**Product**
A centrifugal fan with its own electric motor, which draws cooling air through the spindle motor of a CNC machine. It is sold as a ready-wired spare.

**Who needs it and why**
- Machine builders and service fitters. A hot spindle motor stops the machine, so the fan runs whenever the machine is on.
- Volume: 20,000 a year.

**Performance**
- Supply: 200 V three-phase, 50/60 Hz. Must start and run from 180 to 220 V.
- Input: 60 W at most.
- At 200 V, 50 Hz: at least 3 m³/min free flow and 200 Pa at shut-off.
- Continuous duty, 25,000 h without service, in any attitude.

**Size and mass**
- Up to 175 mm diameter and 90 mm over the mounting face. Nothing may project behind that face.
- Up to 1.5 kg with lead.

**Must fit the machine**
- Flat rear cover with four M4 screws on a 58 mm circle, reaching 6 mm into the fan.
- The machine's fixed inlet ring: 115 mm outside diameter, its end 76.5 mm above the mounting face.
- Rotation clockwise, seen from the inlet.
- Lead with three phases and earth, at least 300 mm long, bare ends for screw terminals. It must take a 30 N pull.

**Environment and safety**
- −20 to 60 °C, oil mist, stray chips.
- Insulation withstands 1,500 V for one minute.
- A stalled rotor must not burn out the motor.
- Balance grade G6.3 (ISO 21940-11), as vibration reaches the spindle.
- A light axial knock during fitting must not make the rotor rub.
- The machine provides guard and fuses.

**Maker**
A fan and small-motor firm with presswork, sheet fabrication, welding, machining, coil winding and assembly. Its regular suppliers cover castings of all kinds, forgings, extrusions, plastics, rubber, springs, insulation, finishing and standard parts.

**Design reasoning**

Heights are in mm over the mounting face unless stated otherwise.

## Speed, wheel and power

**1. Two poles.** A four-pole motor turns at no more than 1,500 rpm on 50 Hz. Even a 175 wheel then has a tip speed of 13.7 m/s, and ½ρu² = 0.6 × 13.7² = 113 Pa, short of 200. With two poles, a 155 wheel at about 2,800 rpm reaches 22.7 m/s and 310 Pa, so two thirds of that is enough.

**2. Backward-curved blades.** The outlet is π × 0.155 × 0.035 = 0.017 m². At 3 m³/min the air leaves radially at 2.9 m/s. With blades at 20° to the tangent and 2,700 rpm, the ideal shaft power is 1.2 × 0.05 × 21.9 × 13.8 = 18 W. It is still about 19 W at 5 m³/min. The same blades leaning forward throw the air off faster than the tip, at 21.9 + 8.1 = 30 m/s, and need 39 W. With a motor about 50 % efficient that is 79 W in, against a limit of 60.

**3. Diameter 155.** The 115 inlet ring sets a throat of 118, with 1.5 of radial gap. A 175 wheel would fit, but power grows roughly with the fifth power of diameter: 1.8 times, or about 66 W in.

**4. A conical shroud.** It rises at 34° from 35 at the rim, so the passage area 2πrh stays between 17,000 and 17,800 mm² along the cone and the air is hardly slowed on its way out.

## Putting the motor inside the wheel

**5. External rotor.** A motor behind the wheel needs a 22 stack and two 14 coil ends, 50 in all. With a 57.5 wheel that makes 107.5 before any bearings, and the limit is 90. With the rotor outside the stator and the wheel around it, the fan is 80 high. The price is a motor that fills much of the throat, so the bell tapers toward the inlet.

**6. One casting for bell and cage.** A380 aluminium is cast through the rotor core and round a steel hub bush. A separate bell would add a joint whose run-out falls into the 0.25 air gap. Instead, the gap, the wheel seat and the bush's bore are ground in one chucking. A380 fills the thin bell well but conducts less than half as well as pure aluminium, so the 28 bars are 3.8 thick and the lower end ring is 10 high. This costs mass and slip.

**7. Stator.** It is 66 across, with 12 slots for two slots per pole and phase. Each slot holds 480 wires of 0.212; the bare copper fills about 30 % of the lined slot. Aramid bands part the phases in the coil ends.

## A sheet wheel on a hot rotor

**8. A stainless back plate, 0.6 thick.** Its collar is pressed on the rotor core, at least 0.08 tight. At 90 °C an aluminium collar would lose 0.07 of that; stainless loses 0.03. Aluminium would save about 63 g here, but not at this fit. Three stakes from the end ring's lip into windows in the collar lock the wheel by form as well.

**9. Eleven aluminium blades with folded tabs.** Blades and shroud have no press fit to hold, so they are soft 5052 sheet, also 0.6 thick; in stainless they would weigh about 110 g more. A blade weighs 3.5 g. At 3,600 rpm, which the rotor cannot exceed, it pulls 0.0035 × 0.067 × 377² = 33 N. Four tabs of 3.5 × 0.6 see about 4 MPa on average. The blade tip also bears on the inside of the throat, which supports the leading edge. The folds must still be tried in this sheet, for cracks at the root and for blades working loose.

## Running in any attitude

**10. Two 608 bearings, 40 apart, preloaded.** A spring between hub and upper inner ring gives 2.7 N/mm × 10 = 27 N, over three times the rotor's weight. It draws a circlip against the lower inner ring. Both outer rings bear on shoulders, so the rotor neither rattles nor lifts off.

**11. A stop for knocks.** After 0.4 of travel the bush's nose lands on the upper inner ring. The end ring is then still 2.1 clear of the flange.

**12. Stator seat away from the bearings.** The stator slides on the tube with 0.03 of play and grips only the lowest 6. That foot lies 10 and 17 from the bearing seats, so the press fit does not squeeze them.

## Mist, heat and the lead

**13. Closed toward the inlet.** The bell has no opening, so no mist is drawn through the motor. The flange is a dish that houses the wiring, and a cap closes it within the mounting face.

**14. Protector in the star point.** It opens at 130 °C and interrupts all three phases. It lies on the upper coil end, under a hooded cap.

**15. Lead.** Four silicone wires in a sleeve pass a P-clip and a belled notch in the rim. The clip takes the pull before the solder joints do.

## Making 20,000 a year

- **Shroud and back plate:** blanked, drawn, then pierced, so that drawing does not distort the slots. The bends have inside radii of 9.4 and 5.4. Electropolishing removes the back plate's burrs, brushing the shroud's.
- **Blades:** progressive die, one radius of curve; tumbled to remove burrs.
- **Cores:** punched from 0.5 sheet, interlocked, ground.
- **Bell and flange:** die-cast with draft; stock only on the turned or ground faces.
- **Bush:** turned, with a groove and knurl to key it in the casting.
- **Shaft:** ground 8 g6 shafting; only ends and groove are turned.
- **Insulation and caps:** moulded in flame-retardant PBT, the insulation directly on the core.
- **Wedges and phase separators:** die-cut film and paper.
- **Bought:** bearings, circlip, protector, P-clip, screws and washers.

## Assembly

1. Wind the insulated stator phase by phase with its separators. Add wedges, protector, leads and coil caps, then varnish.
2. Thread the leads through the flange. Slide the stator on, turn it until the lower cap's spout drops into its window, and press it home.
3. Screw down earth lug and lead clamp. Press in both bearings.
4. Cast and grind the rotor, then press in the shaft.
5. Stand the blades in the back plate, lay on the shroud, fold the tabs.
6. Press the wheel on the rotor, stake it from the open underside, and balance in two planes.
7. Add the spring, lower the rotor through the bearings, fit the circlip and screw on the closing cap.
8. Test insulation, current, direction and vibration.

## Check against the brief

| Target | Verdict |
|---|---|
| 175 diameter, 90 high | Met: 155 and 80 |
| Nothing behind the face | Met: closing cap 0.3 inside it |
| 1.5 kg | **Missed: about 1.6 kg**, through the A380 cage, the stack and the steel back plate. Before release, 90 g must come out of stack and cage without losing start or speed at 180 V, or the buyer must agree to 1.6 kg. The model has the stack and cage not yet lightened |
| M4 on 58 circle, 6 deep | Met: 8 of thread |
| Inlet ring | Met: 1.5 radial gap, 1 overlap, 1 over the blade tips |
| Rotation | Met as wired; tested on every fan |
| 3 m³/min, 200 Pa | To be tested; estimated 5 and 250 |
| 60 W | To be tested; about 36 W estimated on 50 Hz, and some 50 W at the higher speed on 60 Hz |
| Start and run at 180 V | To be tested; on 50 Hz, 0.25 N m at 220 V falls to 0.17, against a running load of about 0.065; 60 Hz leaves less margin |
| 25,000 h | To be tested; grease life, the bearing seats and the blades' folded tabs decide |
| Any attitude | Met: 27 N preload against 8 N weight and about 3 N air thrust |
| −20 to 60 °C | To be tested |
| Mist and chips | To be tested; the closing cap is a cover, not a seal, and the aluminium tabs must not corrode where they touch the stainless back plate |
| 1,500 V | To be tested; slot lining at least 1.0 |
| Stalled rotor | To be tested |
| G6.3 | To be tested on every rotor; one pocket filled with steel corrects about 38 g mm, against 14 allowed |
| Lead 300 long | Met: about 380, with four ends bared by 10. The model has them tinned; solder creeps under a terminal screw, so they must be left plain |
| 30 N pull | To be tested; the clamp is estimated to hold 60 |
| Knock | Met: 2.1 left |

Weak spots:
- The ring overlaps the throat by only 1, and has only 1.5 of radial gap there, so the fitter must centre the fan with care.
- The cage slips a good deal: about 3,000 rpm is expected on 60 Hz, where the field turns at 3,600.
- Bearing seats at the loose end of N7 are only 0.007 tight on a full 22 mm ring and lose their grip above about 50 °C; a ring at its lower limit is slightly loose from the start. The spring then still holds the outer rings on their shoulders; the life test must show that they don't creep round there and wear the aluminium. This stays open: before release the seats must be made tighter or the rings bonded in, and the model has neither yet.

design.py (build123d, millimetres) builds the pieces and their assembly, and ends with product, the parts list, where each made piece names the folder of its shop programs. Its other words: bodies: what moves as one, the first standing still; joins: how the copies of a body hold; joints: a tree, each at 0 in the pose drawn; after: joints that move first; flexible: thin and springy; springs: their two ends; cables: drawn only; order: each copy with the way it comes from, and how far; show: about six seconds of the product at work; stands: false if it is held, hung or bolted down; mounted: what a wall, door or bench holds; set: formed after fitting; along: threaded on before the wire is fixed; part_of: the larger machine; in_place: wound, tied or threaded where it sits; yearly: how many are made in a year; spec: the ratings, loads, sizes and flows of such a product; harnesses: wires and cables with their ends, holds and runs, cut to length; tolerances: datums, sizes and fits that matter, by piece.

FILE: design.py
"""Spindle motor cooling fan: a sheet centrifugal wheel on a 200 V three-phase external-rotor motor."""
from math import acos, asin, cos, degrees, hypot, radians, sin, sqrt, tan

from build123d import *


# Die casting
DRAFT_OUT, DRAFT_IN, DRAFT_CORE = 1.5, 3, 2
CAST_WALL, CAST_FILLET, STOCK = 2.5, 1, 0.5

# Wheel; its heights count from the underside of the back plate
WHEEL_Z = 20  # over the mounting face
WHEEL_R, WHEEL_H, SHEET = 77.5, 57.5, 0.6
WHEEL_TURN = -67.5
THROAT_R = 59  # takes the machine's inlet ring, which dips in by 1 and so stays 1 over the blade tips
OUTLET_H, SHROUD_SLOPE, SHROUD_BEND = 35, 34, 10
COLLAR_H, COLLAR_BEND, COLLAR_GRIP = 31.5, 6, 0.1
COLLAR_BAND = 0.14  # the drawn bore scatters only to the tight side
BLADES, BLADE_R, BLADE_L, OUTLET_ANGLE = 11, 60, 50, 20
BLADE_TIP_H, BLADE_TIP_W, BLADE_KNEE_H = 55.5, 2, 51.5  # the tip bears on the throat, which carries the leading edge at speed
SHROUD_TABS, TAB_W, TAB_L, TAB_ROOT, TAB_SLOT_L, TAB_SLOT_W = (73, 65), 3.5, 3.2, 0.3, 4.2, 0.9
PLATE_TABS = (73, 59)  # wide apart, to carry the leading edge at speed
BLADE_AXIS = Pos(WHEEL_R, 0) * Rot(Z=-OUTLET_ANGLE) * Pos(-BLADE_R, 0)

# Cores; their heights count from the underside of the stack
STACK_Z, STACK_H, LAMINATION, GRINDING = 30, 22, 0.5, 0.1
ROTOR_R, STATOR_R, AIR_GAP, STATOR_BORE_R = 44.75, 33, 0.25, 13.5
ROTOR_BORE_R = STATOR_R + AIR_GAP
BARS, BAR_D, BAR_CIRCLE_R, SKEW = 28, 3.8, 35.9, 16
SLOTS, TOOTH_W, SLOT_R0, SLOT_R1, SLOT_CORNER, SLOT_MOUTH = 12, 4, 21, 31.6, 1.8, 2.5

# Rotor bell, with heights as for the cores
BELL_TURN = 93
BELL_H, FLAT_R = 50, 17.5
CROWN_H, CROWN_R = 48, 33
SHOULDER_H, SHOULDER_R = 39, 40.5
LEDGE_H, LEDGE_R0, LEDGE_R1 = 27, 41.5, 44.4
POCKETS, POCKET_D, POCKET_CIRCLE_R, SCALLOP_W = 24, 4.4, 37.2, 6
POCKET_DEPTH = 10  # blind; they take the balancing weights of the upper plane
GATES, GATE_CIRCLE_R, GATE_MARK_D, GATE_D, GATE_MARK_DEPTH = 6, 12.5, 6, 3.5, 0.5
EJECTORS, EJECTOR_CIRCLE_R, EJECTOR_D, EJECTOR_H = 3, 25, 4, 48.7
BOSS_R, BOSS_H = 10, 11
RELIEF_R, RELIEF_H = 33.5, 3  # the grinding wheel runs out at both ends of the core
END_RING_H, WEIGHT_GROOVE_W, WEIGHT_GROOVE_DEPTH = 10, 3, 3  # the groove takes the weights of the lower plane
LIP_R, LIP_H = 42, 4  # a lip all round the end ring is staked from below into windows in the collar
STAKES, WINDOW_D, DENT_L, DENT_W, DENT_DEPTH = 3, 3, 3.5, 1.2, 1.4
WINDOW_Z = STACK_Z - WHEEL_Z - LIP_H / 2
WINDOWS = [Pos(Z=WINDOW_Z) * at * Rot(Y=90) for at in PolarLocations(ROTOR_R, STAKES)]

# Hub, shaft and bearings
BUSH_D, SHAFT_D, SHAFT_SUNK, CHAMFER = 14, 8, 1, 0.5
BUSH_H, BUSH_GROOVE_D, BUSH_GROOVE_Z, BUSH_GROOVE_W = 12, 12, 7, 2
NOSE_D, NOSE_BORE, END_FLOAT = 10, 8.2, 0.4  # under a knock the bush's nose lands on the upper inner ring
SHAFT_L, SHAFT_GRIP, SHAFT_PLAY = 68.5, 0.02, 0.01  # 8 g6: pressed in the bush, sliding in the bearings
BEARING_D, BEARING_W, INNER_RING_D, OUTER_RING_BORE = 22, 7, 12.5, 13  # ISO 15 size 608
BEARING_Z, SEAT_D = (13, 53), BEARING_D - 0.015
CLIP_T, CLIP_GROOVE_D, CLIP_GROOVE_W = 0.8, 7.6, 0.9  # DIN 471 8 x 0.8
CLIP_LUG, CLIP_LUG_W, CLIP_BACK, CLIP_HOLE, CLIP_GAP = 3.2, 2.4, 1.5, 1.2, 1.8
SPRING_D, SPRING_WIRE, SPRING_COILS, SPRING_FREE = 12.4, 1, 2.5, 18  # 27 N, over three times the rotor's weight
BUSH_BORE = SHAFT_D - SHAFT_PLAY - SHAFT_GRIP
BUSH_Z = STACK_Z + BELL_H - BUSH_H
SHAFT_Z = STACK_Z + BELL_H - SHAFT_SUNK - SHAFT_L
CLIP_AT = BEARING_Z[0] - CLIP_T - SHAFT_Z
SPRING_Z = BEARING_Z[1] + BEARING_W
SPRING_L = BUSH_Z - SPRING_Z
NOSE_L = SPRING_L - END_FLOAT

# Insulation, winding and coil caps; their heights count from the nearer face of the stack
PLASTIC, PLASTIC_DRAFT = 1.2, 0.6
LINING, CHEEK_R, SPOOL_R, SPOOL_T, SPOOL_DRAFT = 1.3, 32, 15.3, 1, 1
COIL_R0, COIL_R1, COIL_H, COIL_CORNER = 17, 29.7, 14, 2
PHASES, PAPER_T, PASS_W, PASS_H = 3, 0.25, 7.5, 6.5
PHASE_W = (COIL_R1 - COIL_R0) / PHASES
WEDGE_W, WEDGE_T, WEDGE_L = 7.5, 0.35, STACK_H + 7
TROUGH_R, SKIRT_PLAY, HOOD_H = 30.6, 0.25, 4.5
SKIRT_R = SPOOL_R + SPOOL_T + SKIRT_PLAY
PROTECTOR_L, PROTECTOR_W, PROTECTOR_H, SPLICE_R = 12, 7, 4, 23.5
SPOUT_D, SPOUT_PLAY, SPOUT_PROUD, SPOUT_GAP, SPOUT_TURN = 9, 0.4, 6, 6.5, 35

# Flange; its heights count from the mounting face
FLANGE_R, FLANGE_TURN = 47.5, 28
DECK_Z, HUB_R, TUBE_R, TUBE_H = 11.5, 15, 14.5, 60.5
DECK_TOP = DECK_Z + CAST_WALL
STATOR_PLAY, STATOR_GRIP, KNURL_L = 0.03, 0.03, 6  # the stator slides on the tube and grips only its foot, far from both bearings
MOUTH_R, MOUTH_H, BEARING_STOP_R, WAIST_Z = 12, 12, 10, 36.5
MOUNT_CIRCLE_R, SCREW_D, SCREW_BOSS_D, MOUNT_THREAD, MOUNT_DRILL = 29, 4, 8.5, 8, 10.5  # 4 x M4 (ISO 261) on a 58 circle
MOUNTS = PolarLocations(MOUNT_CIRCLE_R, 4, 45).locations
TAP_DRILL_D, RIB_W = 3.3, 2
BOSS_Z, LUG_T = 7, 0.8
LEAD_Y, CLAMP_X, CLAMP_BOSS_TOP = -6, 37.5, 17.5
EXIT_X, EXIT_FLARE = 45.5, 30  # the lead's way bells out, so that no sharp edge bears on the sleeve

# Closing cap, with heights as for the flange
REBATE_R, REBATE_H, CAP_T, CAP_PLAY = 46, 1.8, 1.5, 0.25
CAP_SCREW_R, WELL_D, CAP_HOLE, TONGUE_H = 36.5, 9, 4.5, 5

# Lead, P-clip, ISO 7045 M4 screws, ISO 7089 washer and DIN 127 B lock washers
LEAD_D = 7
BAND_D = 6  # squeezes the sleeve
BAND_W, BAND_T, BAND_BEND, BAND_GAP, BAND_HOLE, BAND_REACH, BAND_END = 10, 1.2, 1, 0.2, 4.4, 11, 16
HEAD_D, HEAD_H, SHORT_SCREW_L, CLAMP_SCREW_L = 8, 3.1, 8, 10
WASHER_D, WASHER_BORE, WASHER_T = 9, 4.3, 0.8
LOCK_D, LOCK_W, LOCK_T, LOCK_SPLIT = 7.6, 1.5, 0.9, 0.3  # pressed flat from 1.8
EARTH_AT, SPOUT_AT, CLAMP_AT = (0, SPLICE_R), (0, -SPLICE_R), (CLAMP_X, LEAD_Y + BAND_REACH)
CAP_SCREWS = (0, CAP_SCREW_R), (0, -CAP_SCREW_R)
WASHER_Z = DECK_Z - 2 * BAND_T - BAND_GAP - WASHER_T
LEAD_Z = DECK_Z - BAND_T - BAND_D / 2

UP = (Align.CENTER, Align.CENTER, Align.MIN)
DOWN = (Align.CENTER, Align.CENTER, Align.MAX)
OUTWARD = (Align.MIN, Align.CENTER)


def lean(height, draft):
    return height * tan(radians(draft))


def section(*corners):
    """A half section to revolve, from corners (r, z) or (r, z, fillet radius)."""
    with BuildSketch(Plane.XZ) as half:
        Polygon(*[c[:2] for c in corners], align=None)
        for r, z, radius in (c for c in corners if len(c) == 3):
            fillet(half.vertices().sort_by_distance((r, z, 0))[0], radius)
    return half.sketch


def shroud_line(out):
    """Rim, bend and mouth of the shroud, this far out from its inner face."""
    rim = OUTLET_H + out / cos(radians(SHROUD_SLOPE))
    r = THROAT_R + out
    return [(WHEEL_R, rim), (r, rim + lean(WHEEL_R - r, SHROUD_SLOPE), SHROUD_BEND - out), (r, WHEEL_H)]


def plate_line(out):
    """Rim, bend and collar of the back plate, this far out from its underside."""
    return [(WHEEL_R, out), (ROTOR_R + out, out, COLLAR_BEND - out), (ROTOR_R + out, COLLAR_H)]


def along_blade(r):
    """The length of blade from its trailing edge to the wheel's radius r."""
    c = BLADE_AXIS.position.length
    start, end = (acos((x**2 - c**2 - BLADE_R**2) / (2 * c * BLADE_R)) for x in (WHEEL_R, r))
    return BLADE_R * (end - start)


def tab_places(circles):
    return [BLADE_AXIS * Rot(Z=-degrees(along_blade(r) / BLADE_R)) * Pos(BLADE_R - SHEET / 2, 0) for r in circles]


def slot_places(circles):
    return [Rot(Z=360 * k / BLADES) * tab for k in range(BLADES) for tab in tab_places(circles)]


def blade_outline(x=lambda s: s):
    """The flat blade with its four tabs; x maps the length along it into the sketch."""
    with BuildLine() as shroud:
        FilletPolyline(*[c[:2] for c in shroud_line(0)], radius=SHROUD_BEND)
    cone, bend, _ = shroud.edges().sort_by(Axis.Y)
    throat = along_blade(THROAT_R)
    with BuildSketch() as flat:
        with BuildLine():
            for edge in (cone, bend):
                curve = [(x(along_blade(p.X)), p.Y) for p in sorted((edge @ (k / 6) for k in range(7)), key=lambda p: p.Y)]
                Spline(*curve)
            Polyline(curve[-1], (x(throat), BLADE_TIP_H), (x(throat + BLADE_TIP_W), BLADE_TIP_H), (x(BLADE_L), BLADE_KNEE_H),
                     (x(BLADE_L), SHEET), (x(0), SHEET), (x(0), OUTLET_H))
        make_face()
        proud = (1.5 * SHEET + TAB_L) / cos(radians(SHROUD_SLOPE))
        upper = [(r, OUTLET_H + lean(WHEEL_R - r, SHROUD_SLOPE) + proud) for r in SHROUD_TABS]
        lower = [(r, -SHEET / 2 - TAB_L) for r in PLATE_TABS]
        for r, tip in upper + lower:
            with Locations((x(along_blade(r)), (tip + OUTLET_H / 2) / 2)):
                SlotOverall(abs(tip - OUTLET_H / 2), TAB_W, rotation=90)
        flanks = [e for e in flat.edges().filter_by(Axis.Y) if e.length < 2 * TAB_L and e.center().Y < BLADE_KNEE_H]
        fillet([e.vertices().sort_by_distance((e.center().X, OUTLET_H / 2))[0] for e in flanks], TAB_ROOT)
    return flat.sketch


def make_shroud():
    with BuildPart() as shroud:
        revolve(section(*shroud_line(0), *shroud_line(SHEET)[::-1]))
        with BuildSketch():
            with Locations(*slot_places(SHROUD_TABS)):
                SlotOverall(TAB_SLOT_L, TAB_SLOT_W, rotation=90)
        extrude(amount=WHEEL_H, mode=Mode.SUBTRACT)
    return shroud.part


def make_back_plate():
    with BuildPart() as plate:
        revolve(section(*plate_line(0), *plate_line(SHEET)[::-1]))
        with BuildSketch():
            with Locations(*slot_places(PLATE_TABS)):
                SlotOverall(TAB_SLOT_L, TAB_SLOT_W, rotation=90)
        extrude(amount=SHEET, mode=Mode.SUBTRACT)
        with Locations(*WINDOWS):
            Hole(WINDOW_D / 2, 2 * SHEET)
    return plate.part


def make_blade_blank():
    """The curved blade with its tabs still straight."""
    with BuildPart() as form:
        with BuildSketch(Plane.YZ):
            add(blade_outline(lambda s: BLADE_R * sin((BLADE_L / 2 - s) / BLADE_R)))
        extrude(amount=BLADE_R + SHEET)
        Cylinder(BLADE_R, 3 * WHEEL_H, rotation=(0, 0, 180), mode=Mode.INTERSECT)
    with BuildPart() as blank:
        thicken(form.faces().filter_by(GeomType.CYLINDER).sort_by(SortBy.AREA)[-1], -SHEET)
    return BLADE_AXIS * Rot(Z=-degrees(BLADE_L / 2 / BLADE_R)) * blank.part


def make_blade():
    with BuildPart() as tabs:  # folded onto the shroud and under the back plate; the folds are drawn sharp
        for circles, start, height in ((SHROUD_TABS, OUTLET_H, WHEEL_H - OUTLET_H), (PLATE_TABS, 0, -TAB_L)):
            with BuildSketch(Plane.XY.offset(start)):
                with Locations(*tab_places(circles)):
                    SlotOverall(2 * TAB_L, TAB_W)
                    Rectangle(2 * TAB_L, 2 * TAB_W, align=OUTWARD, mode=Mode.SUBTRACT)
            extrude(amount=height)
        revolve(section((0, 0), (WHEEL_R, 0), *shroud_line(SHEET), (0, WHEEL_H)), mode=Mode.SUBTRACT)
    with BuildPart() as blade:
        add([make_blade_blank(), tabs.part])
        revolve(section((0, -SHEET), (2 * WHEEL_R, -SHEET), *shroud_line(2 * SHEET), (0, WHEEL_H)), mode=Mode.INTERSECT)
    return blade.part


def cage_bars():
    with BuildSketch() as foot:
        with Locations((BAR_CIRCLE_R, 0)):
            Circle(BAR_D / 2)
    bar = Solid.extrude_linear_with_rotation(foot.face(), (0, 0, 0), (0, 0, STACK_H), SKEW)
    return [Rot(Z=360 * k / BARS) * bar for k in range(BARS)]


def make_rotor_core(stock=0):
    with BuildPart() as core:
        Cylinder(ROTOR_R + COLLAR_GRIP / 2 + stock, STACK_H, align=UP)
        Hole(ROTOR_BORE_R - stock)
        add(cage_bars(), mode=Mode.SUBTRACT)
    return core.part


def bell_room():
    """The inside of the bell, from the hub to the core's bore as stamped."""
    bore, roof, eaves = ROTOR_BORE_R - GRINDING, BELL_H - CAST_WALL, CROWN_H - CAST_WALL
    return [(0, BELL_H - BOSS_H), (BOSS_R, BELL_H - BOSS_H), (BOSS_R + lean(BOSS_H, DRAFT_IN), roof, 2 * CAST_FILLET), (FLAT_R, roof),
            (bore - lean(eaves - STACK_H, DRAFT_CORE), eaves, 2 * CAST_FILLET), (bore, STACK_H)]


def make_bell_casting():
    """Bell, cage bars and both end rings: one shot through the core and round the bush. It is closed toward the inlet."""
    outer = LEDGE_R1 + lean(LEDGE_H - STACK_H, DRAFT_CORE)
    middle = (RELIEF_R + LIP_R) / 2
    groove = WEIGHT_GROOVE_W / 2 - lean(WEIGHT_GROOVE_DEPTH, 2 * DRAFT_IN)
    with BuildPart() as pocket:
        with BuildSketch(Plane.XY.offset(SHOULDER_H)):
            with Locations((SCALLOP_W / 2, 0)):
                SlotCenterToCenter(SCALLOP_W, SCALLOP_W)
        extrude(amount=CROWN_H - SHOULDER_H, taper=-DRAFT_CORE)
        with BuildSketch(Plane.XY.offset(SHOULDER_H)):
            Circle(POCKET_D / 2)
        extrude(amount=-POCKET_DEPTH, taper=DRAFT_CORE)
    with BuildPart() as bell:
        revolve(section(*bell_room(), (outer, STACK_H), (LEDGE_R1, LEDGE_H), (LEDGE_R0, LEDGE_H, CAST_FILLET / 2),
                        (SHOULDER_R, SHOULDER_H), (CROWN_R, CROWN_H, CAST_FILLET), (FLAT_R, BELL_H), (0, BELL_H)))
        with PolarLocations(POCKET_CIRCLE_R, POCKETS):
            add(pocket.part, mode=Mode.SUBTRACT)
        with BuildSketch(Plane.XY.offset(BELL_H)):
            with PolarLocations(GATE_CIRCLE_R, GATES):
                Circle(GATE_MARK_D / 2)
                Circle(GATE_D / 2, mode=Mode.SUBTRACT)
            Circle(BUSH_D / 2)
        extrude(amount=-GATE_MARK_DEPTH, mode=Mode.SUBTRACT)
        with Locations((0, 0, EJECTOR_H)), PolarLocations(EJECTOR_CIRCLE_R, EJECTORS):
            Cylinder(EJECTOR_D / 2, CAST_WALL, align=UP, mode=Mode.SUBTRACT)
        add(Pos(Z=BELL_H - BUSH_H) * make_hub_bush(), mode=Mode.SUBTRACT)
        Hole(SHAFT_D / 2 + CHAMFER)
        add(cage_bars())
        revolve(section((RELIEF_R, 0), (RELIEF_R + lean(END_RING_H, DRAFT_IN), -END_RING_H), (middle - WEIGHT_GROOVE_W / 2, -END_RING_H),
                        (middle - groove, WEIGHT_GROOVE_DEPTH - END_RING_H, CAST_FILLET),
                        (middle + groove, WEIGHT_GROOVE_DEPTH - END_RING_H, CAST_FILLET),
                        (middle + WEIGHT_GROOVE_W / 2, -END_RING_H), (LIP_R - lean(END_RING_H - LIP_H, DRAFT_IN), -END_RING_H),
                        (LIP_R, -LIP_H, CAST_FILLET / 2), (LEDGE_R1, -LIP_H), (outer, 0)))
    return bell.part


def make_bell_blank():
    """The bell as turned, before the wheel goes on."""
    with BuildPart() as bell:
        add(make_bell_casting())
        with Locations((0, 0, STACK_H)):
            Cylinder(RELIEF_R, RELIEF_H, align=UP, mode=Mode.SUBTRACT)
    return bell.part


def make_rotor_bell():
    """Three punches come straight up into the lip, wherever the collar's windows stand, and drive its metal out into them."""
    with BuildPart() as bell:
        add(make_bell_blank())
        with Locations(*[ROTOR.inverse() * WHEEL * at for at in WINDOWS]):
            Cylinder(WINDOW_D / 2, 2 * SHEET)
        with BuildSketch(Plane.XY.offset(-LIP_H)):
            with PolarLocations((LIP_R + LEDGE_R1) / 2, STAKES, WHEEL_TURN - BELL_TURN):
                SlotOverall(DENT_L, DENT_W, rotation=90)
        extrude(amount=DENT_DEPTH, mode=Mode.SUBTRACT)
    return bell.part


def make_hub_bush(stock=0):
    bore = SHAFT_D / 2 - stock if stock else BUSH_BORE / 2
    with BuildPart() as bush:
        Cylinder(BUSH_D / 2, BUSH_H, align=UP)
        chamfer(bush.edges().filter_by(GeomType.CIRCLE), CHAMFER)
        Cylinder(NOSE_D / 2, NOSE_L, align=DOWN)  # guides the spring and stops the rotor
        Cylinder(NOSE_BORE / 2, NOSE_L, align=DOWN, mode=Mode.SUBTRACT)
        with Locations((0, 0, BUSH_H)):
            CounterSinkHole(bore, SHAFT_D / 2 + CHAMFER, counter_sink_angle=90)
        with BuildSketch(Plane.XY.offset(BUSH_GROOVE_Z)):  # the groove, and a knurl below it, key the bush in the bell
            Circle(BUSH_D)
            Circle(BUSH_GROOVE_D / 2, mode=Mode.SUBTRACT)
        extrude(amount=BUSH_GROOVE_W, mode=Mode.SUBTRACT)
    return bush.part


def make_shaft():
    with BuildPart() as shaft:
        Cylinder((SHAFT_D - SHAFT_PLAY) / 2, SHAFT_L, align=UP)
        chamfer(shaft.edges().filter_by(GeomType.CIRCLE), CHAMFER)
        with BuildSketch(Plane.XY.offset(CLIP_AT)):
            Circle(SHAFT_D)
            Circle(CLIP_GROOVE_D / 2, mode=Mode.SUBTRACT)
        extrude(amount=CLIP_GROOVE_W, mode=Mode.SUBTRACT)
    return shaft.part


def stator_slot(inset):
    """The slot between the first two teeth, less a lining of this thickness."""
    with BuildSketch() as slots:
        Circle(SLOT_R1 - inset)
        Circle(SLOT_R0 + inset, mode=Mode.SUBTRACT)
        with PolarLocations(0, SLOTS):
            Rectangle(STATOR_R, TOOTH_W + 2 * inset, align=OUTWARD, mode=Mode.SUBTRACT)
    slot = slots.faces().sort_by(Axis((0, 0, 0), Vector(1, 0).rotate(Axis.Z, 180 / SLOTS)))[-1]
    return slot.fillet_2d(SLOT_CORNER - inset, slot.vertices())


def make_stator_core(stock=0):
    with BuildPart() as core:
        with BuildSketch():
            Circle(STATOR_R + stock)
            Circle(STATOR_BORE_R - stock, mode=Mode.SUBTRACT)
            with PolarLocations(0, SLOTS):
                add(stator_slot(0), mode=Mode.SUBTRACT)
            with PolarLocations(SLOT_R1, SLOTS, 180 / SLOTS):
                Rectangle(SLOT_R1 - SLOT_R0, SLOT_MOUTH, mode=Mode.SUBTRACT)
        extrude(amount=STACK_H)
    return core.part


def make_core_insulation():
    """Slot linings, with a cheek and a collar at each end, moulded on the stator core."""
    slope, collar = lean(COIL_H, SPOOL_DRAFT), COIL_H + PLASTIC
    with BuildPart() as way:  # the room for the wire, open at the slot's mouth
        extrude(Pos(Z=STACK_H + PLASTIC) * stator_slot(LINING), -STACK_H - 2 * PLASTIC, taper=-PLASTIC_DRAFT)
        with BuildSketch(Plane.XY.offset(STACK_H + PLASTIC)):
            with PolarLocations(SLOT_R1, 1, 180 / SLOTS):
                Rectangle(SLOT_R1 - SLOT_R0, SLOT_MOUTH)
        extrude(amount=-STACK_H - 2 * PLASTIC, taper=-PLASTIC_DRAFT)
    with BuildPart() as insulation:
        revolve(section((SPOOL_R - slope, 0), (SPOOL_R, -collar), (SPOOL_R + SPOOL_T, -collar),
                        (SPOOL_R + SPOOL_T + slope, -PLASTIC, PLASTIC / 3), (CHEEK_R, -PLASTIC), (CHEEK_R, 0)))
        mirror(about=Plane.XY.offset(STACK_H / 2))
        with BuildSketch():
            with PolarLocations(0, SLOTS):
                add(stator_slot(0))
        extrude(amount=STACK_H)
        with PolarLocations(0, SLOTS):
            add(way.part, mode=Mode.SUBTRACT)
    return insulation.part


def phase_slots(phases):
    """The angles of the slots that the first so many phases fill."""
    return [pole + (k + 0.5) * 360 / SLOTS for pole in (0, 180) for k in range(phases * SLOTS // (2 * PHASES))]


def make_phase_separator(layer):
    """A band of aramid paper round the coil ends of one phase, which are pressed inward before the next phase is wound."""
    r = COIL_R0 + layer * PHASE_W
    with BuildPart() as separator:
        with BuildSketch(Plane.XY.offset(PLASTIC)):  # its lapped ends are drawn as one
            Circle(r + PAPER_T / 2)
            Circle(r - PAPER_T / 2, mode=Mode.SUBTRACT)
        extrude(amount=COIL_H - PLASTIC)
        with BuildSketch(Plane.XY.offset(PLASTIC)):  # it rides over the inner coils where they leave their slots
            with Locations(*[Rot(Z=angle) for angle in phase_slots(layer)]):
                Rectangle(COIL_R1, PASS_W, align=OUTWARD)
        extrude(amount=PASS_H, mode=Mode.SUBTRACT)
    return separator.part


def make_winding():
    separators = [end * make_phase_separator(layer) for end in STACK_ENDS for layer in range(1, PHASES)]
    with BuildPart() as winding:
        revolve(section((COIL_R0, -PLASTIC), (COIL_R0, -COIL_H, COIL_CORNER), (COIL_R1, -COIL_H, COIL_CORNER), (COIL_R1, -PLASTIC)))
        mirror(about=Plane.XY.offset(STACK_H / 2))
        with BuildSketch(Plane.XY.offset(-PLASTIC)):
            with PolarLocations(0, SLOTS):
                add(stator_slot(LINING))
            RegularPolygon(COIL_R1, SLOTS, major_radius=False, mode=Mode.INTERSECT)
        extrude(amount=STACK_H + 2 * PLASTIC)
        add(separators, mode=Mode.SUBTRACT)
    return winding.part


def make_slot_wedge():
    """Lies across a slot's mouth and stands out past both cheeks, to keep the wire off the tooth tips and out of the air gap."""
    with BuildPart() as wedge:
        Box(WEDGE_L, WEDGE_W, WEDGE_T, align=UP)
    return wedge.part


def cap_section(hood):
    """A trough over a coil end, which centres on the insulation's collar and sits on its cheek; hood: extra headroom."""
    top, slope = COIL_H + hood, lean(hood + PLASTIC, PLASTIC_DRAFT)
    wall = TROUGH_R - lean(top - PLASTIC, DRAFT_CORE)
    skirt = [(SKIRT_R + PLASTIC + slope, top, PLASTIC / 2), (SKIRT_R + PLASTIC, COIL_H)] if hood else []
    return section((TROUGH_R + PLASTIC, PLASTIC), (TROUGH_R, PLASTIC), (wall, top, COIL_CORNER / 2), *skirt,
                   (SKIRT_R, COIL_H), (SKIRT_R + slope, top + PLASTIC), (wall + PLASTIC, top + PLASTIC, COIL_CORNER))


def make_top_coil_cap():
    with BuildPart() as cap:
        revolve(cap_section(HOOD_H))
    return cap.part


def make_lead_coil_cap():
    """Its spout lines the window in the flange. It is 2.5 into that window, and has turned the stator right, before the knurl bites."""
    spout, deck = Plane(origin=(0, SPLICE_R, COIL_H)), STACK_Z - COIL_H - DECK_Z
    with BuildPart() as cap:
        revolve(cap_section(0))
        with BuildSketch(spout):
            Circle(SPOUT_D / 2 + PLASTIC)
        extrude(amount=deck + SPOUT_PROUD, taper=PLASTIC_DRAFT)
        with BuildSketch(spout):
            Circle(SPOUT_D / 2)
        extrude(amount=deck + SPOUT_PROUD, taper=-PLASTIC_DRAFT, mode=Mode.SUBTRACT)
        with BuildSketch(spout.offset(deck + PLASTIC / 2)):  # the wires leave at its side
            Rectangle(SPOUT_D, SPOUT_GAP, -SPOUT_TURN, align=OUTWARD)
        extrude(amount=SPOUT_PROUD, taper=-DRAFT_CORE, mode=Mode.SUBTRACT)
    return cap.part


def make_flange_casting():
    """A dish, open toward the mounting face, that houses the wiring and carries the bearing tube."""
    depth, room, seat = DECK_Z + STOCK, DECK_Z - REBATE_H, BEARING_D / 2 - STOCK
    low, high = BEARING_Z[0] + BEARING_W - STOCK, BEARING_Z[1] + STOCK
    core = lean(BEARING_W, DRAFT_CORE)
    with BuildPart() as casting:
        revolve(section(
            (FLANGE_R + STOCK + lean(depth, DRAFT_OUT), DECK_TOP), (FLANGE_R + STOCK, -STOCK),
            (REBATE_R + lean(REBATE_H + STOCK, 2 * DRAFT_IN), -STOCK), (REBATE_R, REBATE_H), (FLANGE_R - CAST_WALL, REBATE_H),
            (FLANGE_R - CAST_WALL - lean(room, DRAFT_IN), DECK_Z, CAST_FILLET),
            (HUB_R + lean(room, DRAFT_IN), DECK_Z, CAST_FILLET), (HUB_R, REBATE_H),
            (MOUTH_R + lean(room, DRAFT_IN), REBATE_H), (MOUTH_R, MOUTH_H), (seat + core, MOUTH_H),
            (seat, low), (BEARING_STOP_R, low), (BEARING_STOP_R - lean(WAIST_Z - low, DRAFT_CORE), WAIST_Z), (BEARING_STOP_R, high),
            (seat, high), (seat + core, TUBE_H + STOCK), (STATOR_BORE_R + STOCK / 2, TUBE_H + STOCK),
            (STATOR_BORE_R + 1.5 * STOCK, STACK_Z + STOCK), (TUBE_R, STACK_Z + STOCK),
            (TUBE_R + lean(STACK_Z - DECK_TOP, DRAFT_OUT), DECK_TOP, CAST_FILLET)))
        with BuildSketch(Plane.XY.offset(-STOCK)):  # mounting bosses
            with Locations(*MOUNTS):
                Circle(SCREW_BOSS_D / 2)
        extrude(amount=depth, taper=-DRAFT_CORE)
        with BuildSketch(Plane.XY.offset(REBATE_H)):  # ribs from the bosses to the rim
            with Locations(*MOUNTS):
                Rectangle(FLANGE_R - MOUNT_CIRCLE_R - CAST_WALL / 2, RIB_W, align=OUTWARD)
        extrude(amount=room, taper=-DRAFT_CORE)
        with BuildSketch(Plane.XY.offset(BOSS_Z)):
            with Locations(EARTH_AT, *CAP_SCREWS):
                Circle(SCREW_BOSS_D / 2)
        extrude(amount=DECK_Z - BOSS_Z, taper=-DRAFT_IN)
        with BuildSketch(Plane(origin=(*CLAMP_AT, DECK_TOP))):
            Circle(SCREW_BOSS_D / 2)
        extrude(amount=CLAMP_BOSS_TOP - DECK_TOP, taper=DRAFT_IN)
        deck = [e for z in (DECK_Z, DECK_TOP) for e in casting.edges().filter_by_position(Axis.Z, z - 0.1, z + 0.1)]
        roots = [e for e in deck if e.length < 4 * SCREW_BOSS_D and hypot(e.center().X, e.center().Y) < CLAMP_X + BAND_W / 2]
        fillet(roots, CAST_FILLET / 2)
        with BuildSketch(Plane((CLAMP_X, LEAD_Y, LEAD_Z), (0, 1, 0), (1, 0, 0))) as way:  # the lead's way through the rim
            Circle(LEAD_D / 2)
            Trapezoid(LEAD_D + 2 * lean(depth, DRAFT_IN), depth, 90 - DRAFT_IN, align=(Align.CENTER, Align.MAX))
        extrude(amount=EXIT_X - CLAMP_X, mode=Mode.SUBTRACT)
        extrude(Pos(X=EXIT_X - CLAMP_X) * way.sketch, 2 * CAST_WALL, taper=-EXIT_FLARE, mode=Mode.SUBTRACT)
        with BuildSketch(Plane(origin=(*SPOUT_AT, DECK_Z))):
            Circle(SPOUT_D / 2 + PLASTIC + SPOUT_PLAY)
        extrude(amount=CAST_WALL, taper=-2 * DRAFT_IN, mode=Mode.SUBTRACT)
    return casting.part


def tube_line():
    """The turned outside of the tube: the stator's guide, its seat and its shoulder."""
    guide, seat = STATOR_BORE_R - STATOR_PLAY / 2, STATOR_BORE_R + STATOR_GRIP / 2
    return [(guide - CHAMFER, TUBE_H), (guide, TUBE_H - CHAMFER), (guide, STACK_Z + KNURL_L + CHAMFER), (seat, STACK_Z + KNURL_L - CHAMFER),
            (seat, STACK_Z), (HUB_R, STACK_Z)]


def make_flange():
    with BuildPart() as flange:
        add(make_flange_casting())
        Cylinder(FLANGE_R, TUBE_H, align=UP, mode=Mode.INTERSECT)
        revolve(section(*tube_line(), (HUB_R, TUBE_H)), mode=Mode.SUBTRACT)
        Cylinder(SEAT_D / 2, BEARING_Z[0] + BEARING_W, align=UP, mode=Mode.SUBTRACT)  # seats for two 608 bearings
        with Locations((0, 0, BEARING_Z[1])):
            Cylinder(SEAT_D / 2, TUBE_H, align=UP, mode=Mode.SUBTRACT)
        for z in (MOUTH_H, TUBE_H):
            chamfer(flange.edges().filter_by(GeomType.CIRCLE).sort_by_distance((0, 0, z))[0], CHAMFER)
        with Locations(*MOUNTS):
            Hole(SCREW_D / 2, MOUNT_THREAD)
            Hole(TAP_DRILL_D / 2, MOUNT_DRILL)
        with Locations(EARTH_AT, CLAMP_AT, *CAP_SCREWS):
            Hole(SCREW_D / 2)
    return flange.part


def screw_wells():
    """The room for the heads of the closing cap's screws."""
    with BuildPart() as wells:
        with BuildSketch(Plane.XY.offset(REBATE_H - CAP_T)):
            with Locations(*CAP_SCREWS):
                Circle(WELL_D / 2)
        extrude(amount=BOSS_Z - REBATE_H, taper=DRAFT_CORE)
    return wells.part


def make_closing_cap():
    """Lies in the flange's rebate, over bearing and wiring. The mounting bosses stand through it, and a tongue shuts the lead's way."""
    inside = Plane.XY.offset(REBATE_H)
    with BuildPart() as cap:
        with BuildSketch(inside):
            Circle(REBATE_R - CAP_PLAY)
            with Locations(*MOUNTS):
                Circle(SCREW_BOSS_D / 2 + 2 * CAP_PLAY, mode=Mode.SUBTRACT)
        extrude(amount=-CAP_T)
        with BuildSketch(inside):
            with Locations(*CAP_SCREWS):
                Circle(WELL_D / 2 + CAP_T)
        extrude(amount=BOSS_Z - REBATE_H, taper=DRAFT_CORE)
        add(screw_wells(), mode=Mode.SUBTRACT)
        with Locations(*CAP_SCREWS):
            Hole(CAP_HOLE / 2)
        with BuildSketch(inside):
            with Locations((0, LEAD_Y)):
                Rectangle(FLANGE_R, LEAD_D, align=OUTWARD)
            Circle(REBATE_R - CAP_PLAY, mode=Mode.INTERSECT)
            Circle(REBATE_R - CAP_PLAY - CAP_T, mode=Mode.SUBTRACT)
        extrude(amount=TONGUE_H - REBATE_H, taper=DRAFT_CORE)
        with Locations((FLANGE_R, LEAD_Y, LEAD_Z)):
            Cylinder(LEAD_D / 2, 2 * BAND_W, rotation=(0, 90, 0), mode=Mode.SUBTRACT)
    return cap.part


def make_ring(outside, bore, height):
    with BuildPart() as ring:
        Cylinder(outside / 2, height, align=UP)
        Hole(bore / 2)
    return ring.part


def make_preload_spring():
    return make_ring(SPRING_D, SPRING_D - 2 * SPRING_WIRE, SPRING_L)


def make_circlip():
    inner, across = CLIP_GROOVE_D / 2, (CLIP_GAP + CLIP_LUG_W) / 2
    down = sqrt((inner + CLIP_LUG - CLIP_HOLE) ** 2 - across**2)
    with BuildPart() as clip:
        with BuildSketch():
            with Locations((0, 0.2 * CLIP_BACK)):
                Circle(inner + 0.8 * CLIP_BACK)
            with Locations((-across, -0.6 * inner), (across, -0.6 * inner)):
                Rectangle(CLIP_LUG_W, inner + CLIP_LUG, align=(Align.CENTER, Align.MAX))
            Circle(inner + CLIP_LUG, mode=Mode.INTERSECT)
            Circle(inner, mode=Mode.SUBTRACT)
            Rectangle(CLIP_GAP, inner + CLIP_LUG, align=(Align.CENTER, Align.MAX), mode=Mode.SUBTRACT)
            with Locations((-across, -down), (across, -down)):
                Circle(CLIP_HOLE / 2, mode=Mode.SUBTRACT)
        extrude(amount=CLIP_T)
    return clip.part


def make_protector():
    with BuildPart() as protector:
        Box(PROTECTOR_W, PROTECTOR_L, PROTECTOR_H, align=UP)
        fillet(protector.edges().filter_by(Axis.Y), PROTECTOR_H / 4)
    return protector.part


def make_lead_clamp():
    loop, bend = (BAND_D + BAND_T) / 2, BAND_BEND + BAND_T / 2
    axis, leg = loop + BAND_T / 2, 1.5 * BAND_T + BAND_GAP
    fall = degrees(asin((axis - leg - bend) / (loop + bend)))
    knee = (loop + bend) * cos(radians(fall))
    with BuildPart() as clamp:
        with BuildLine(Plane.XZ) as path:
            Line((BAND_END, BAND_T / 2), (0, BAND_T / 2))
            CenterArc((0, axis), loop, -90, -270 - fall)
            CenterArc((knee, leg + bend), bend, 180 - fall, 90 + fall)
            Line((knee, leg), (BAND_END, leg))
        with BuildSketch(Plane(origin=(BAND_END, 0, BAND_T / 2), x_dir=(0, 1, 0), z_dir=(-1, 0, 0))):
            Rectangle(BAND_W, BAND_T)
        sweep(path=path.line)
        with Locations((BAND_REACH, 0)):
            Hole(BAND_HOLE / 2)
        fillet(clamp.edges().filter_by(Axis.Z).group_by(Axis.X)[-1], 0.4 * BAND_W)
    return clamp.part


def make_lock_washer():
    with BuildPart() as washer:
        add(make_ring(LOCK_D, LOCK_D - 2 * LOCK_W, LOCK_T))
        with Locations((LOCK_D / 2, 0, LOCK_T / 2)):
            Box(LOCK_D / 2, LOCK_SPLIT, 4 * LOCK_T, rotation=(30, 0, 0), mode=Mode.SUBTRACT)
    return washer.part


def make_screw(length):
    with BuildPart() as screw:
        Cylinder(HEAD_D / 2, HEAD_H, align=UP)
        fillet(screw.edges().sort_by(Axis.Z)[-1], HEAD_H / 2)
        Cylinder(SCREW_D / 2, length, align=DOWN)
        with Locations((0, 0, HEAD_H)), PolarLocations(0, 2, angular_range=180):
            Box(SCREW_D, SCREW_D / 4, HEAD_H / 2, align=DOWN, mode=Mode.SUBTRACT)
    return screw.part

FRAME = Rot(Z=FLANGE_TURN)
STATOR = FRAME * Pos(Z=STACK_Z)
ROTOR = Rot(Z=BELL_TURN) * Pos(Z=STACK_Z)
WHEEL = Rot(Z=WHEEL_TURN) * Pos(Z=WHEEL_Z)
FLIP = Rot(X=180)
STACK_ENDS = FLIP, Pos(Z=STACK_H)
COIL_TOP = STACK_Z + STACK_H + COIL_H

if __name__ == "__main__":
    blade, wedge, lock_washer = make_blade(), make_slot_wedge(), make_lock_washer()
    short_screw = make_screw(SHORT_SCREW_L)
    inner_ring = make_ring(INNER_RING_D, SHAFT_D, BEARING_W)
    outer_ring = make_ring(BEARING_D, OUTER_RING_BORE, BEARING_W)
    assembly = Compound(children=[
        FRAME * make_flange(),  # Flange-1
        *[Pos(Z=z) * outer_ring for z in BEARING_Z],  # Bearing outer ring
        *[Pos(Z=z) * inner_ring for z in BEARING_Z],  # Bearing inner ring
        STATOR * make_stator_core(),  # Stator core-1
        STATOR * make_core_insulation(),  # Core insulation-1
        *[STATOR * Pos(Z=STACK_H / 2) * at * Rot(Y=90) * wedge for at in PolarLocations(COIL_R1, SLOTS, 180 / SLOTS)],  # Slot wedge
        STATOR * make_winding(),  # Winding-1
        *[STATOR * end * make_phase_separator(1) for end in STACK_ENDS],  # Inner phase separator
        *[STATOR * end * make_phase_separator(2) for end in STACK_ENDS],  # Outer phase separator
        FRAME * Pos(SPLICE_R, 0, COIL_TOP) * make_protector(),  # Thermal protector-1
        STATOR * Pos(Z=STACK_H) * make_top_coil_cap(),  # Top coil cap-1
        STATOR * FLIP * make_lead_coil_cap(),  # Lead coil cap-1
        FRAME * Pos(*EARTH_AT, BOSS_Z - LUG_T) * FLIP * lock_washer,  # Lock washer-1
        FRAME * Pos(*EARTH_AT, BOSS_Z - LUG_T - LOCK_T) * FLIP * short_screw,  # Earth screw-1
        FRAME * Pos(CLAMP_X, LEAD_Y, DECK_Z) * Rot(Z=90) * FLIP * make_lead_clamp(),  # Lead clamp-1
        FRAME * Pos(*CLAMP_AT, WASHER_Z) * make_ring(WASHER_D, WASHER_BORE, WASHER_T),  # Clamp washer-1
        FRAME * Pos(*CLAMP_AT, WASHER_Z) * FLIP * lock_washer,  # Lock washer-2
        FRAME * Pos(*CLAMP_AT, WASHER_Z - LOCK_T) * FLIP * make_screw(CLAMP_SCREW_L),  # Clamp screw-1
        FRAME * make_closing_cap(),  # Closing cap-1
        *[FRAME * Pos(*at, BOSS_Z - CAP_T) * FLIP * short_screw for at in CAP_SCREWS],  # Cap screw
        ROTOR * make_rotor_core(),  # Rotor core-1
        ROTOR * make_rotor_bell(),  # Rotor bell-1
        Pos(Z=BUSH_Z) * make_hub_bush(),  # Hub bush-1
        Pos(Z=SHAFT_Z) * make_shaft(),  # Shaft-1
        Pos(Z=SPRING_Z) * make_preload_spring(),  # Preload spring-1
        Pos(Z=SHAFT_Z + CLIP_AT) * make_circlip(),  # Circlip-1
        WHEEL * make_back_plate(),  # Back plate-1
        *[WHEEL * Rot(Z=360 * k / BLADES) * blade for k in range(BLADES)],  # Blade
        WHEEL * make_shroud(),  # Shroud-1
    ])


def on_frame(x, y, z):
    """A point or direction of the flange, in the product's frame."""
    return list(Vector(x, y, z).rotate(Axis.Z, FLANGE_TURN))


VOLTS, AMPS, WATTS = 200, 0.2, 50  # current and input are upper limits over 180 to 220 V, 50 and 60 Hz
ALL_BLADES = [f"Blade-{k + 1}" for k in range(BLADES)]
ALL_WEDGES = [f"Slot wedge-{k + 1}" for k in range(SLOTS)]
ALL_SEPARATORS = [f"{layer} phase separator-{k}" for layer in ("Inner", "Outer") for k in (1, 2)]
FLOOR = LEAD_D / 2 + 0.3
LEAD_WIRE = "1 mm2 silicone 600 V"  # four fill the clamp; 180 C: bears the varnish oven and a winding at the protector's limit
LEAD_CURVE = Spline((64, 25), (86, 28), (111, 20), (130, 0), (138, -29), (132, -60), (115, -87), (92, -104), (57, -116))
LEAD_WAY = [[p.X, p.Y, FLOOR] for p in (LEAD_CURVE @ (k / 24) for k in range(25))]
FREE_ENDS = {"brown": ([-50, -67, 25], [1, -0.5, -0.3]), "blue": ([-64, -60, 3], [1, 0.3, 0]),
             "black": ([-63, -64, 7], [1, 0, 0]), "pe": ([-47, -74, 9], [1, 0.1, 0])}
STRIPPED, CONDUCTOR_D = 10, 1.3
ABOVE, BELOW = [0, 0, 1], [0, 0, -1]
JOURNAL = [(SHAFT_D - SHAFT_PLAY) / 2, 0, SHAFT_L / 2]

product = {
    "name": "Spindle motor cooling fan",
    "yearly": 20000,
    "part_of": "CNC spindle motor",  # which brings the fuses, the guard, the inlet ring and clips for the lead
    "stands": False,
    "mounted": ["Flange-1"],
    "pieces": {
        "Flange": {"folder": "flange", "material": "aluminium A380", "finish": "aluminium"},
        "Stator core": {"folder": "stator_core", "material": "electrical steel M400-50A", "finish": "steel"},
        "Core insulation": {"folder": "core_insulation", "material": "PBT-GF30 V0", "finish": "white plastic"},
        "Slot wedge": {"folder": "slot_wedge", "material": "polyester film", "finish": "white plastic"},
        "Winding": {"folder": "winding", "material": "copper winding", "finish": "copper"},
        "Inner phase separator": {"folder": "inner_phase_separator", "material": "aramid paper", "finish": "white plastic"},
        "Outer phase separator": {"folder": "outer_phase_separator", "material": "aramid paper", "finish": "white plastic"},
        "Top coil cap": {"folder": "top_coil_cap", "material": "PBT-GF30 V0", "finish": "black plastic"},
        "Lead coil cap": {"folder": "lead_coil_cap", "material": "PBT-GF30 V0", "finish": "black plastic"},
        "Closing cap": {"folder": "closing_cap", "material": "PBT-GF30 V0", "finish": "black plastic"},
        "Rotor core": {"folder": "rotor_core", "material": "electrical steel M400-50A", "finish": "steel"},
        # Die-cast in A380 instead of rotor aluminium 99.7; bars and end rings have the larger sections that A380 needs
        "Rotor bell": {"folder": "rotor_bell", "material": "aluminium A380", "finish": "aluminium", "set": True},
        "Hub bush": {"folder": "hub_bush", "material": "free-cutting steel 11SMnPb30", "finish": "steel"},
        "Shaft": {"folder": "shaft", "material": "hardened shaft steel", "finish": "blackened steel"},
        "Preload spring": {"folder": "preload_spring", "material": "spring steel", "finish": "steel"},
        "Back plate": {"folder": "back_plate", "material": "stainless steel 304", "finish": "polished stainless steel"},
        "Blade": {"folder": "blade", "material": "aluminium 5052", "finish": "aluminium", "set": True},
        "Shroud": {"folder": "shroud", "material": "aluminium 5052", "finish": "aluminium"},
        "Bearing outer ring": {"bought": "BEARING 608"},  # 608-2Z C3, drawn as two plain rings
        "Bearing inner ring": {"bought": "BEARING 608"},
        "Circlip": {"bought": "shaft circlip DIN 471 8 x 0.8, groove 7.6 x 0.9", "material": "spring steel",
                    "finish": "blackened spring steel", "grams": 0.24, "flexible": True},
        "Thermal protector": {"bought": "three-phase star-point thermal protector, sleeved, opens at 130 C, 250 V 2.5 A",
                              "material": "steel", "finish": "white plastic", "grams": 2},
        "Lead clamp": {"bought": "nylon P-clip 6 mm, 10 wide, M4, black", "material": "pa6", "finish": "black plastic",
                       "grams": 0.65, "flexible": True},
        "Clamp washer": {"bought": "ISO7089 M4"},
        "Lock washer": {"bought": "spring lock washer M4, DIN 127 B, 4.1 x 7.6 x 0.9", "material": "zinc steel",
                        "finish": "zinc steel", "grams": 0.19},
        "Clamp screw": {"bought": f"ISO7045 M4x{CLAMP_SCREW_L}"},
        "Earth screw": {"bought": f"ISO7045 M4x{SHORT_SCREW_L}"},
        "Cap screw": {"bought": f"ISO7045 M4x{SHORT_SCREW_L}"},
    },
    "bodies": {
        "stator": ["Flange-1"],
        "rotor": ["Rotor bell-1", "Rotor core-1", "Hub bush-1", "Shaft-1", "Preload spring-1", "Circlip-1",
                  "Bearing inner ring-1", "Bearing inner ring-2", "Back plate-1", "Shroud-1", *ALL_BLADES],
    },
    "joins": [
        ["Bearing outer ring-1", "Flange-1", "press"],
        ["Bearing outer ring-2", "Flange-1", "press"],
        ["Stator core-1", "Flange-1", "press"],  # the foot of the seat is knurled; drawn smooth
        ["Core insulation-1", "Stator core-1", "overmould"],
        ["Winding-1", "Core insulation-1", "glue"],
        *[[name, "Winding-1", "glue"] for name in ALL_WEDGES],
        ["Thermal protector-1", "Winding-1", "glue"],
        *[[name, "Winding-1", "glue"] for name in ALL_SEPARATORS],
        ["Top coil cap-1", "Core insulation-1", "glue"],
        ["Lead coil cap-1", "Winding-1", "glue"],
        ["Rotor bell-1", "Rotor core-1", "overmould"],
        ["Rotor bell-1", "Hub bush-1", "overmould"],
        ["Shaft-1", "Hub bush-1", "press"],
        ["Back plate-1", "Rotor core-1", "press"],
        ["Rotor bell-1", "Back plate-1", "stake"],
        *[[name, ring, "stake"] for name in ALL_BLADES for ring in ("Back plate-1", "Shroud-1")],  # folded tabs
    ],
    "tolerances": {
        "Back plate": {"features": [{"at": [ROTOR_R, 0, COLLAR_H / 2], "size": [-COLLAR_BAND, 0]}]},
        "Flange": {"features": [{"at": [SEAT_D / 2, 0, z + BEARING_W / 2], "size": [-0.013, 0.008]} for z in BEARING_Z]},  # 22 N7
        "Shaft": {"datums": [JOURNAL], "features": [{"at": JOURNAL, "size": [-0.004, 0.005]}]},  # 8 g6, as bought
    },
    # Clockwise seen from the inlet, so that the blades lean backward
    "joints": [{"name": "wheel", "type": "hinge", "on": "stator", "moves": "rotor", "at": [0, 0, STACK_Z], "axis": BELOW}],
    "springs": [{"copy": "Preload spring-1", "from": ["rotor", [0, 0, SPRING_Z]], "to": ["rotor", [0, 0, BUSH_Z]]}],
    "order": [
        {"put": ["Flange-1"]},
        {"group": "wound stator", "steps": [
            {"put": ["Stator core-1"]},
            {"put": ["Core insulation-1"], "from": ABOVE, "travel": 35},  # moulded in place
            {"put": ["Winding-1"], "in_place": "wound"},
            {"put": ALL_SEPARATORS, "in_place": "wound"},  # each goes on before the next phase is wound
            {"put": ALL_WEDGES, "from": BELOW, "travel": 45},
            {"put": ["Thermal protector-1"], "from": ABOVE, "travel": 10},
            {"put": ["Top coil cap-1"], "from": ABOVE, "travel": 20},
            {"put": ["Lead coil cap-1"], "from": BELOW, "travel": 20}]},
        {"put": ["@wound stator"], "from": ABOVE, "travel": 60},  # slid on and turned until the spout drops in, then pressed home
        {"put": ["Lock washer-1"], "from": BELOW, "travel": 20},
        {"put": ["Earth screw-1"], "from": BELOW, "travel": 20},
        {"put": ["Lead clamp-1"], "from": BELOW, "travel": 20},
        {"put": ["Clamp washer-1"], "from": BELOW, "travel": 20},
        {"put": ["Lock washer-2"], "from": BELOW, "travel": 20},
        {"put": ["Clamp screw-1"], "from": BELOW, "travel": 20},
        {"put": ["Bearing outer ring-1", "Bearing inner ring-1"], "from": BELOW, "travel": 20},
        {"put": ["Bearing outer ring-2", "Bearing inner ring-2"], "from": ABOVE, "travel": 15},
        {"group": "rotor unit", "steps": [
            {"put": ["Rotor core-1", "Hub bush-1"]},
            {"put": ["Rotor bell-1"], "from": ABOVE, "travel": 65},  # cast in place
            # The cast rotor is chucked on its crown, and air gap, wheel seat and the bush's bore are ground in that one chucking
            {"put": ["Shaft-1"], "from": BELOW, "travel": 65},  # pressed to a stop in the tool
            {"group": "sheet wheel", "steps": [
                {"put": ["Back plate-1"]},
                {"put": ALL_BLADES, "from": ABOVE, "travel": 40},
                {"put": ["Shroud-1"], "from": ABOVE, "travel": 30}]},
            {"put": ["@sheet wheel"], "from": ABOVE, "travel": 65},  # pressed to a stop in the tool, staked and balanced
            {"put": ["Preload spring-1"], "from": BELOW, "travel": 60}]},
        {"put": ["@rotor unit"], "from": ABOVE, "travel": 65},
        {"put": ["Circlip-1"], "from": BELOW, "travel": 15},
        {"put": ["Closing cap-1"], "from": BELOW, "travel": 15},
        {"put": ["Cap screw-1", "Cap screw-2"], "from": BELOW, "travel": 20},
    ],
    # Each splice on the winding has its own sleeve and is laced down; drawn bare
    "harnesses": [
        {"name": "Star point", "after": "Thermal protector-1",
         "ends": {"protector": {"on": "Thermal protector-1", "by": "lead", "pitch": 2, "out": on_frame(0, 1, 0), "row": on_frame(1, 0, 0),
                                "at": on_frame(SPLICE_R, PROTECTOR_L / 2, COIL_TOP + PROTECTOR_H / 2)},
                  "tails": {"on": "Winding-1", "by": "solder", "pitch": 2.5, "out": on_frame(1, 0, 0.2), "row": on_frame(0, 1, 0),
                            "at": on_frame(0, SPLICE_R, COIL_TOP + 0.6)}},
         "runs": [["protector", 33, on_frame(17, 18, COIL_TOP + PROTECTOR_H / 2), "tails"]],
         "wires": [[f"{phase}2", f"protector.{k}", f"tails.{k}", "AWG24 PTFE white", AMPS] for k, phase in enumerate("UVW", 1)]},
        {"name": "Supply lead", "after": "Thermal protector-1",
         "ends": {"coils": {"on": "Winding-1", "by": "solder", "pitch": 2.8, "out": BELOW, "row": on_frame(0, 1, 0),
                            "at": on_frame(*SPOUT_AT, STACK_Z - COIL_H)},
                  "earth": {"on": "Earth screw-1", "by": "ring M4", "at": on_frame(*EARTH_AT, BOSS_Z), "out": on_frame(2, -1, 0), "row": BELOW,
                            "after": "Earth screw-1"},
                  **{name: {"by": "open", "at": at, "out": out} for name, (at, out) in FREE_ENDS.items()}},
         "holds": {"neck": {"at": on_frame(CLAMP_X - BAND_W, LEAD_Y, LEAD_Z), "along": on_frame(1, 0, 0)},
                   "clamp": {"by": "Lead clamp-1", "at": on_frame(CLAMP_X, LEAD_Y, LEAD_Z), "along": on_frame(1, 0, 0),
                             "after": "Lead clamp-1"},
                   "band": {"at": [44, -117.5, FLOOR], "along": [-1, -0.1, 0]},
                   "mouth": {"at": [28, -118.5, FLOOR], "along": [-1, 0, 0]}},
         "runs": [["coils", 40, on_frame(7, -20, 6), on_frame(14, -14, 6), "neck"],
                  ["earth", 36, on_frame(15, 14, LEAD_Z), on_frame(18, -1, LEAD_Z), "neck"],  # slack enough to be the last to go taut
                  {"via": ["neck", 10, "clamp", 282, *LEAD_WAY, "band"], "cover": "sleeve", "dressed": True},
                  {"via": ["band", 16.1, "mouth"], "cover": "shrink"},
                  ["mouth", 101, [0, -109, 4], [-14, -92, 8], [-28, -80, 17], "brown"],
                  ["mouth", 119, [5, -107, 2], [-14, -82, 2], [-35, -62, 2], "blue"],
                  ["mouth", 113, [-2, -113, 2], [-18, -94, 2], [-35, -71, 5], "black"],
                  ["mouth", 93, [6, -112, 7], [-10, -92, 9], [-27, -75, 10], "pe"]],
         "wires": [["U", "coils.1", "brown.1", f"{LEAD_WIRE} brown", AMPS],
                   ["V", "coils.2", "black.1", f"{LEAD_WIRE} black", AMPS],
                   ["W", "coils.3", "blue.1", f"{LEAD_WIRE} blue", AMPS],
                   ["PE", "earth.1", "pe.1", f"{LEAD_WIRE} green-yellow"]]},
    ],
    # The lead's four free ends are stripped and tinned, for the machine's terminals
    "cables": [{"d": CONDUCTOR_D, "finish": "tin",
                "through": [["stator", list(Vector(at) - Vector(out).normalized() * STRIPPED), out], ["stator", at, out]]}
               for at, out in FREE_ENDS.values()],
    "show": [{"move": {"wheel": 180}, "seconds": 1.5}, {"move": {"wheel": 1440}, "seconds": 4.5, "steady": True}],
    "spec": {
        "size": [2 * WHEEL_R, 2 * WHEEL_R, STACK_Z + BELL_H], "grams": 1590, "volts": VOLTS, "watts": WATTS,
        "mates": [["Flange-1", f"PCD {2 * MOUNT_CIRCLE_R}"], ["Flange-1", "M4"]],
        "loads": [{"joint": "wheel", "newton_metres": 0.25}],  # starting torque at 220 V, 50 Hz
        # The pressure is that at shut-off, on 200 V, 50 Hz
        "flows": [{"of": "air", "bar": 0.0025, "in": [0, -50, WHEEL_Z + WHEEL_H - 2], "out": [0, -75, WHEEL_Z + OUTLET_H / 2]}],
    },
}
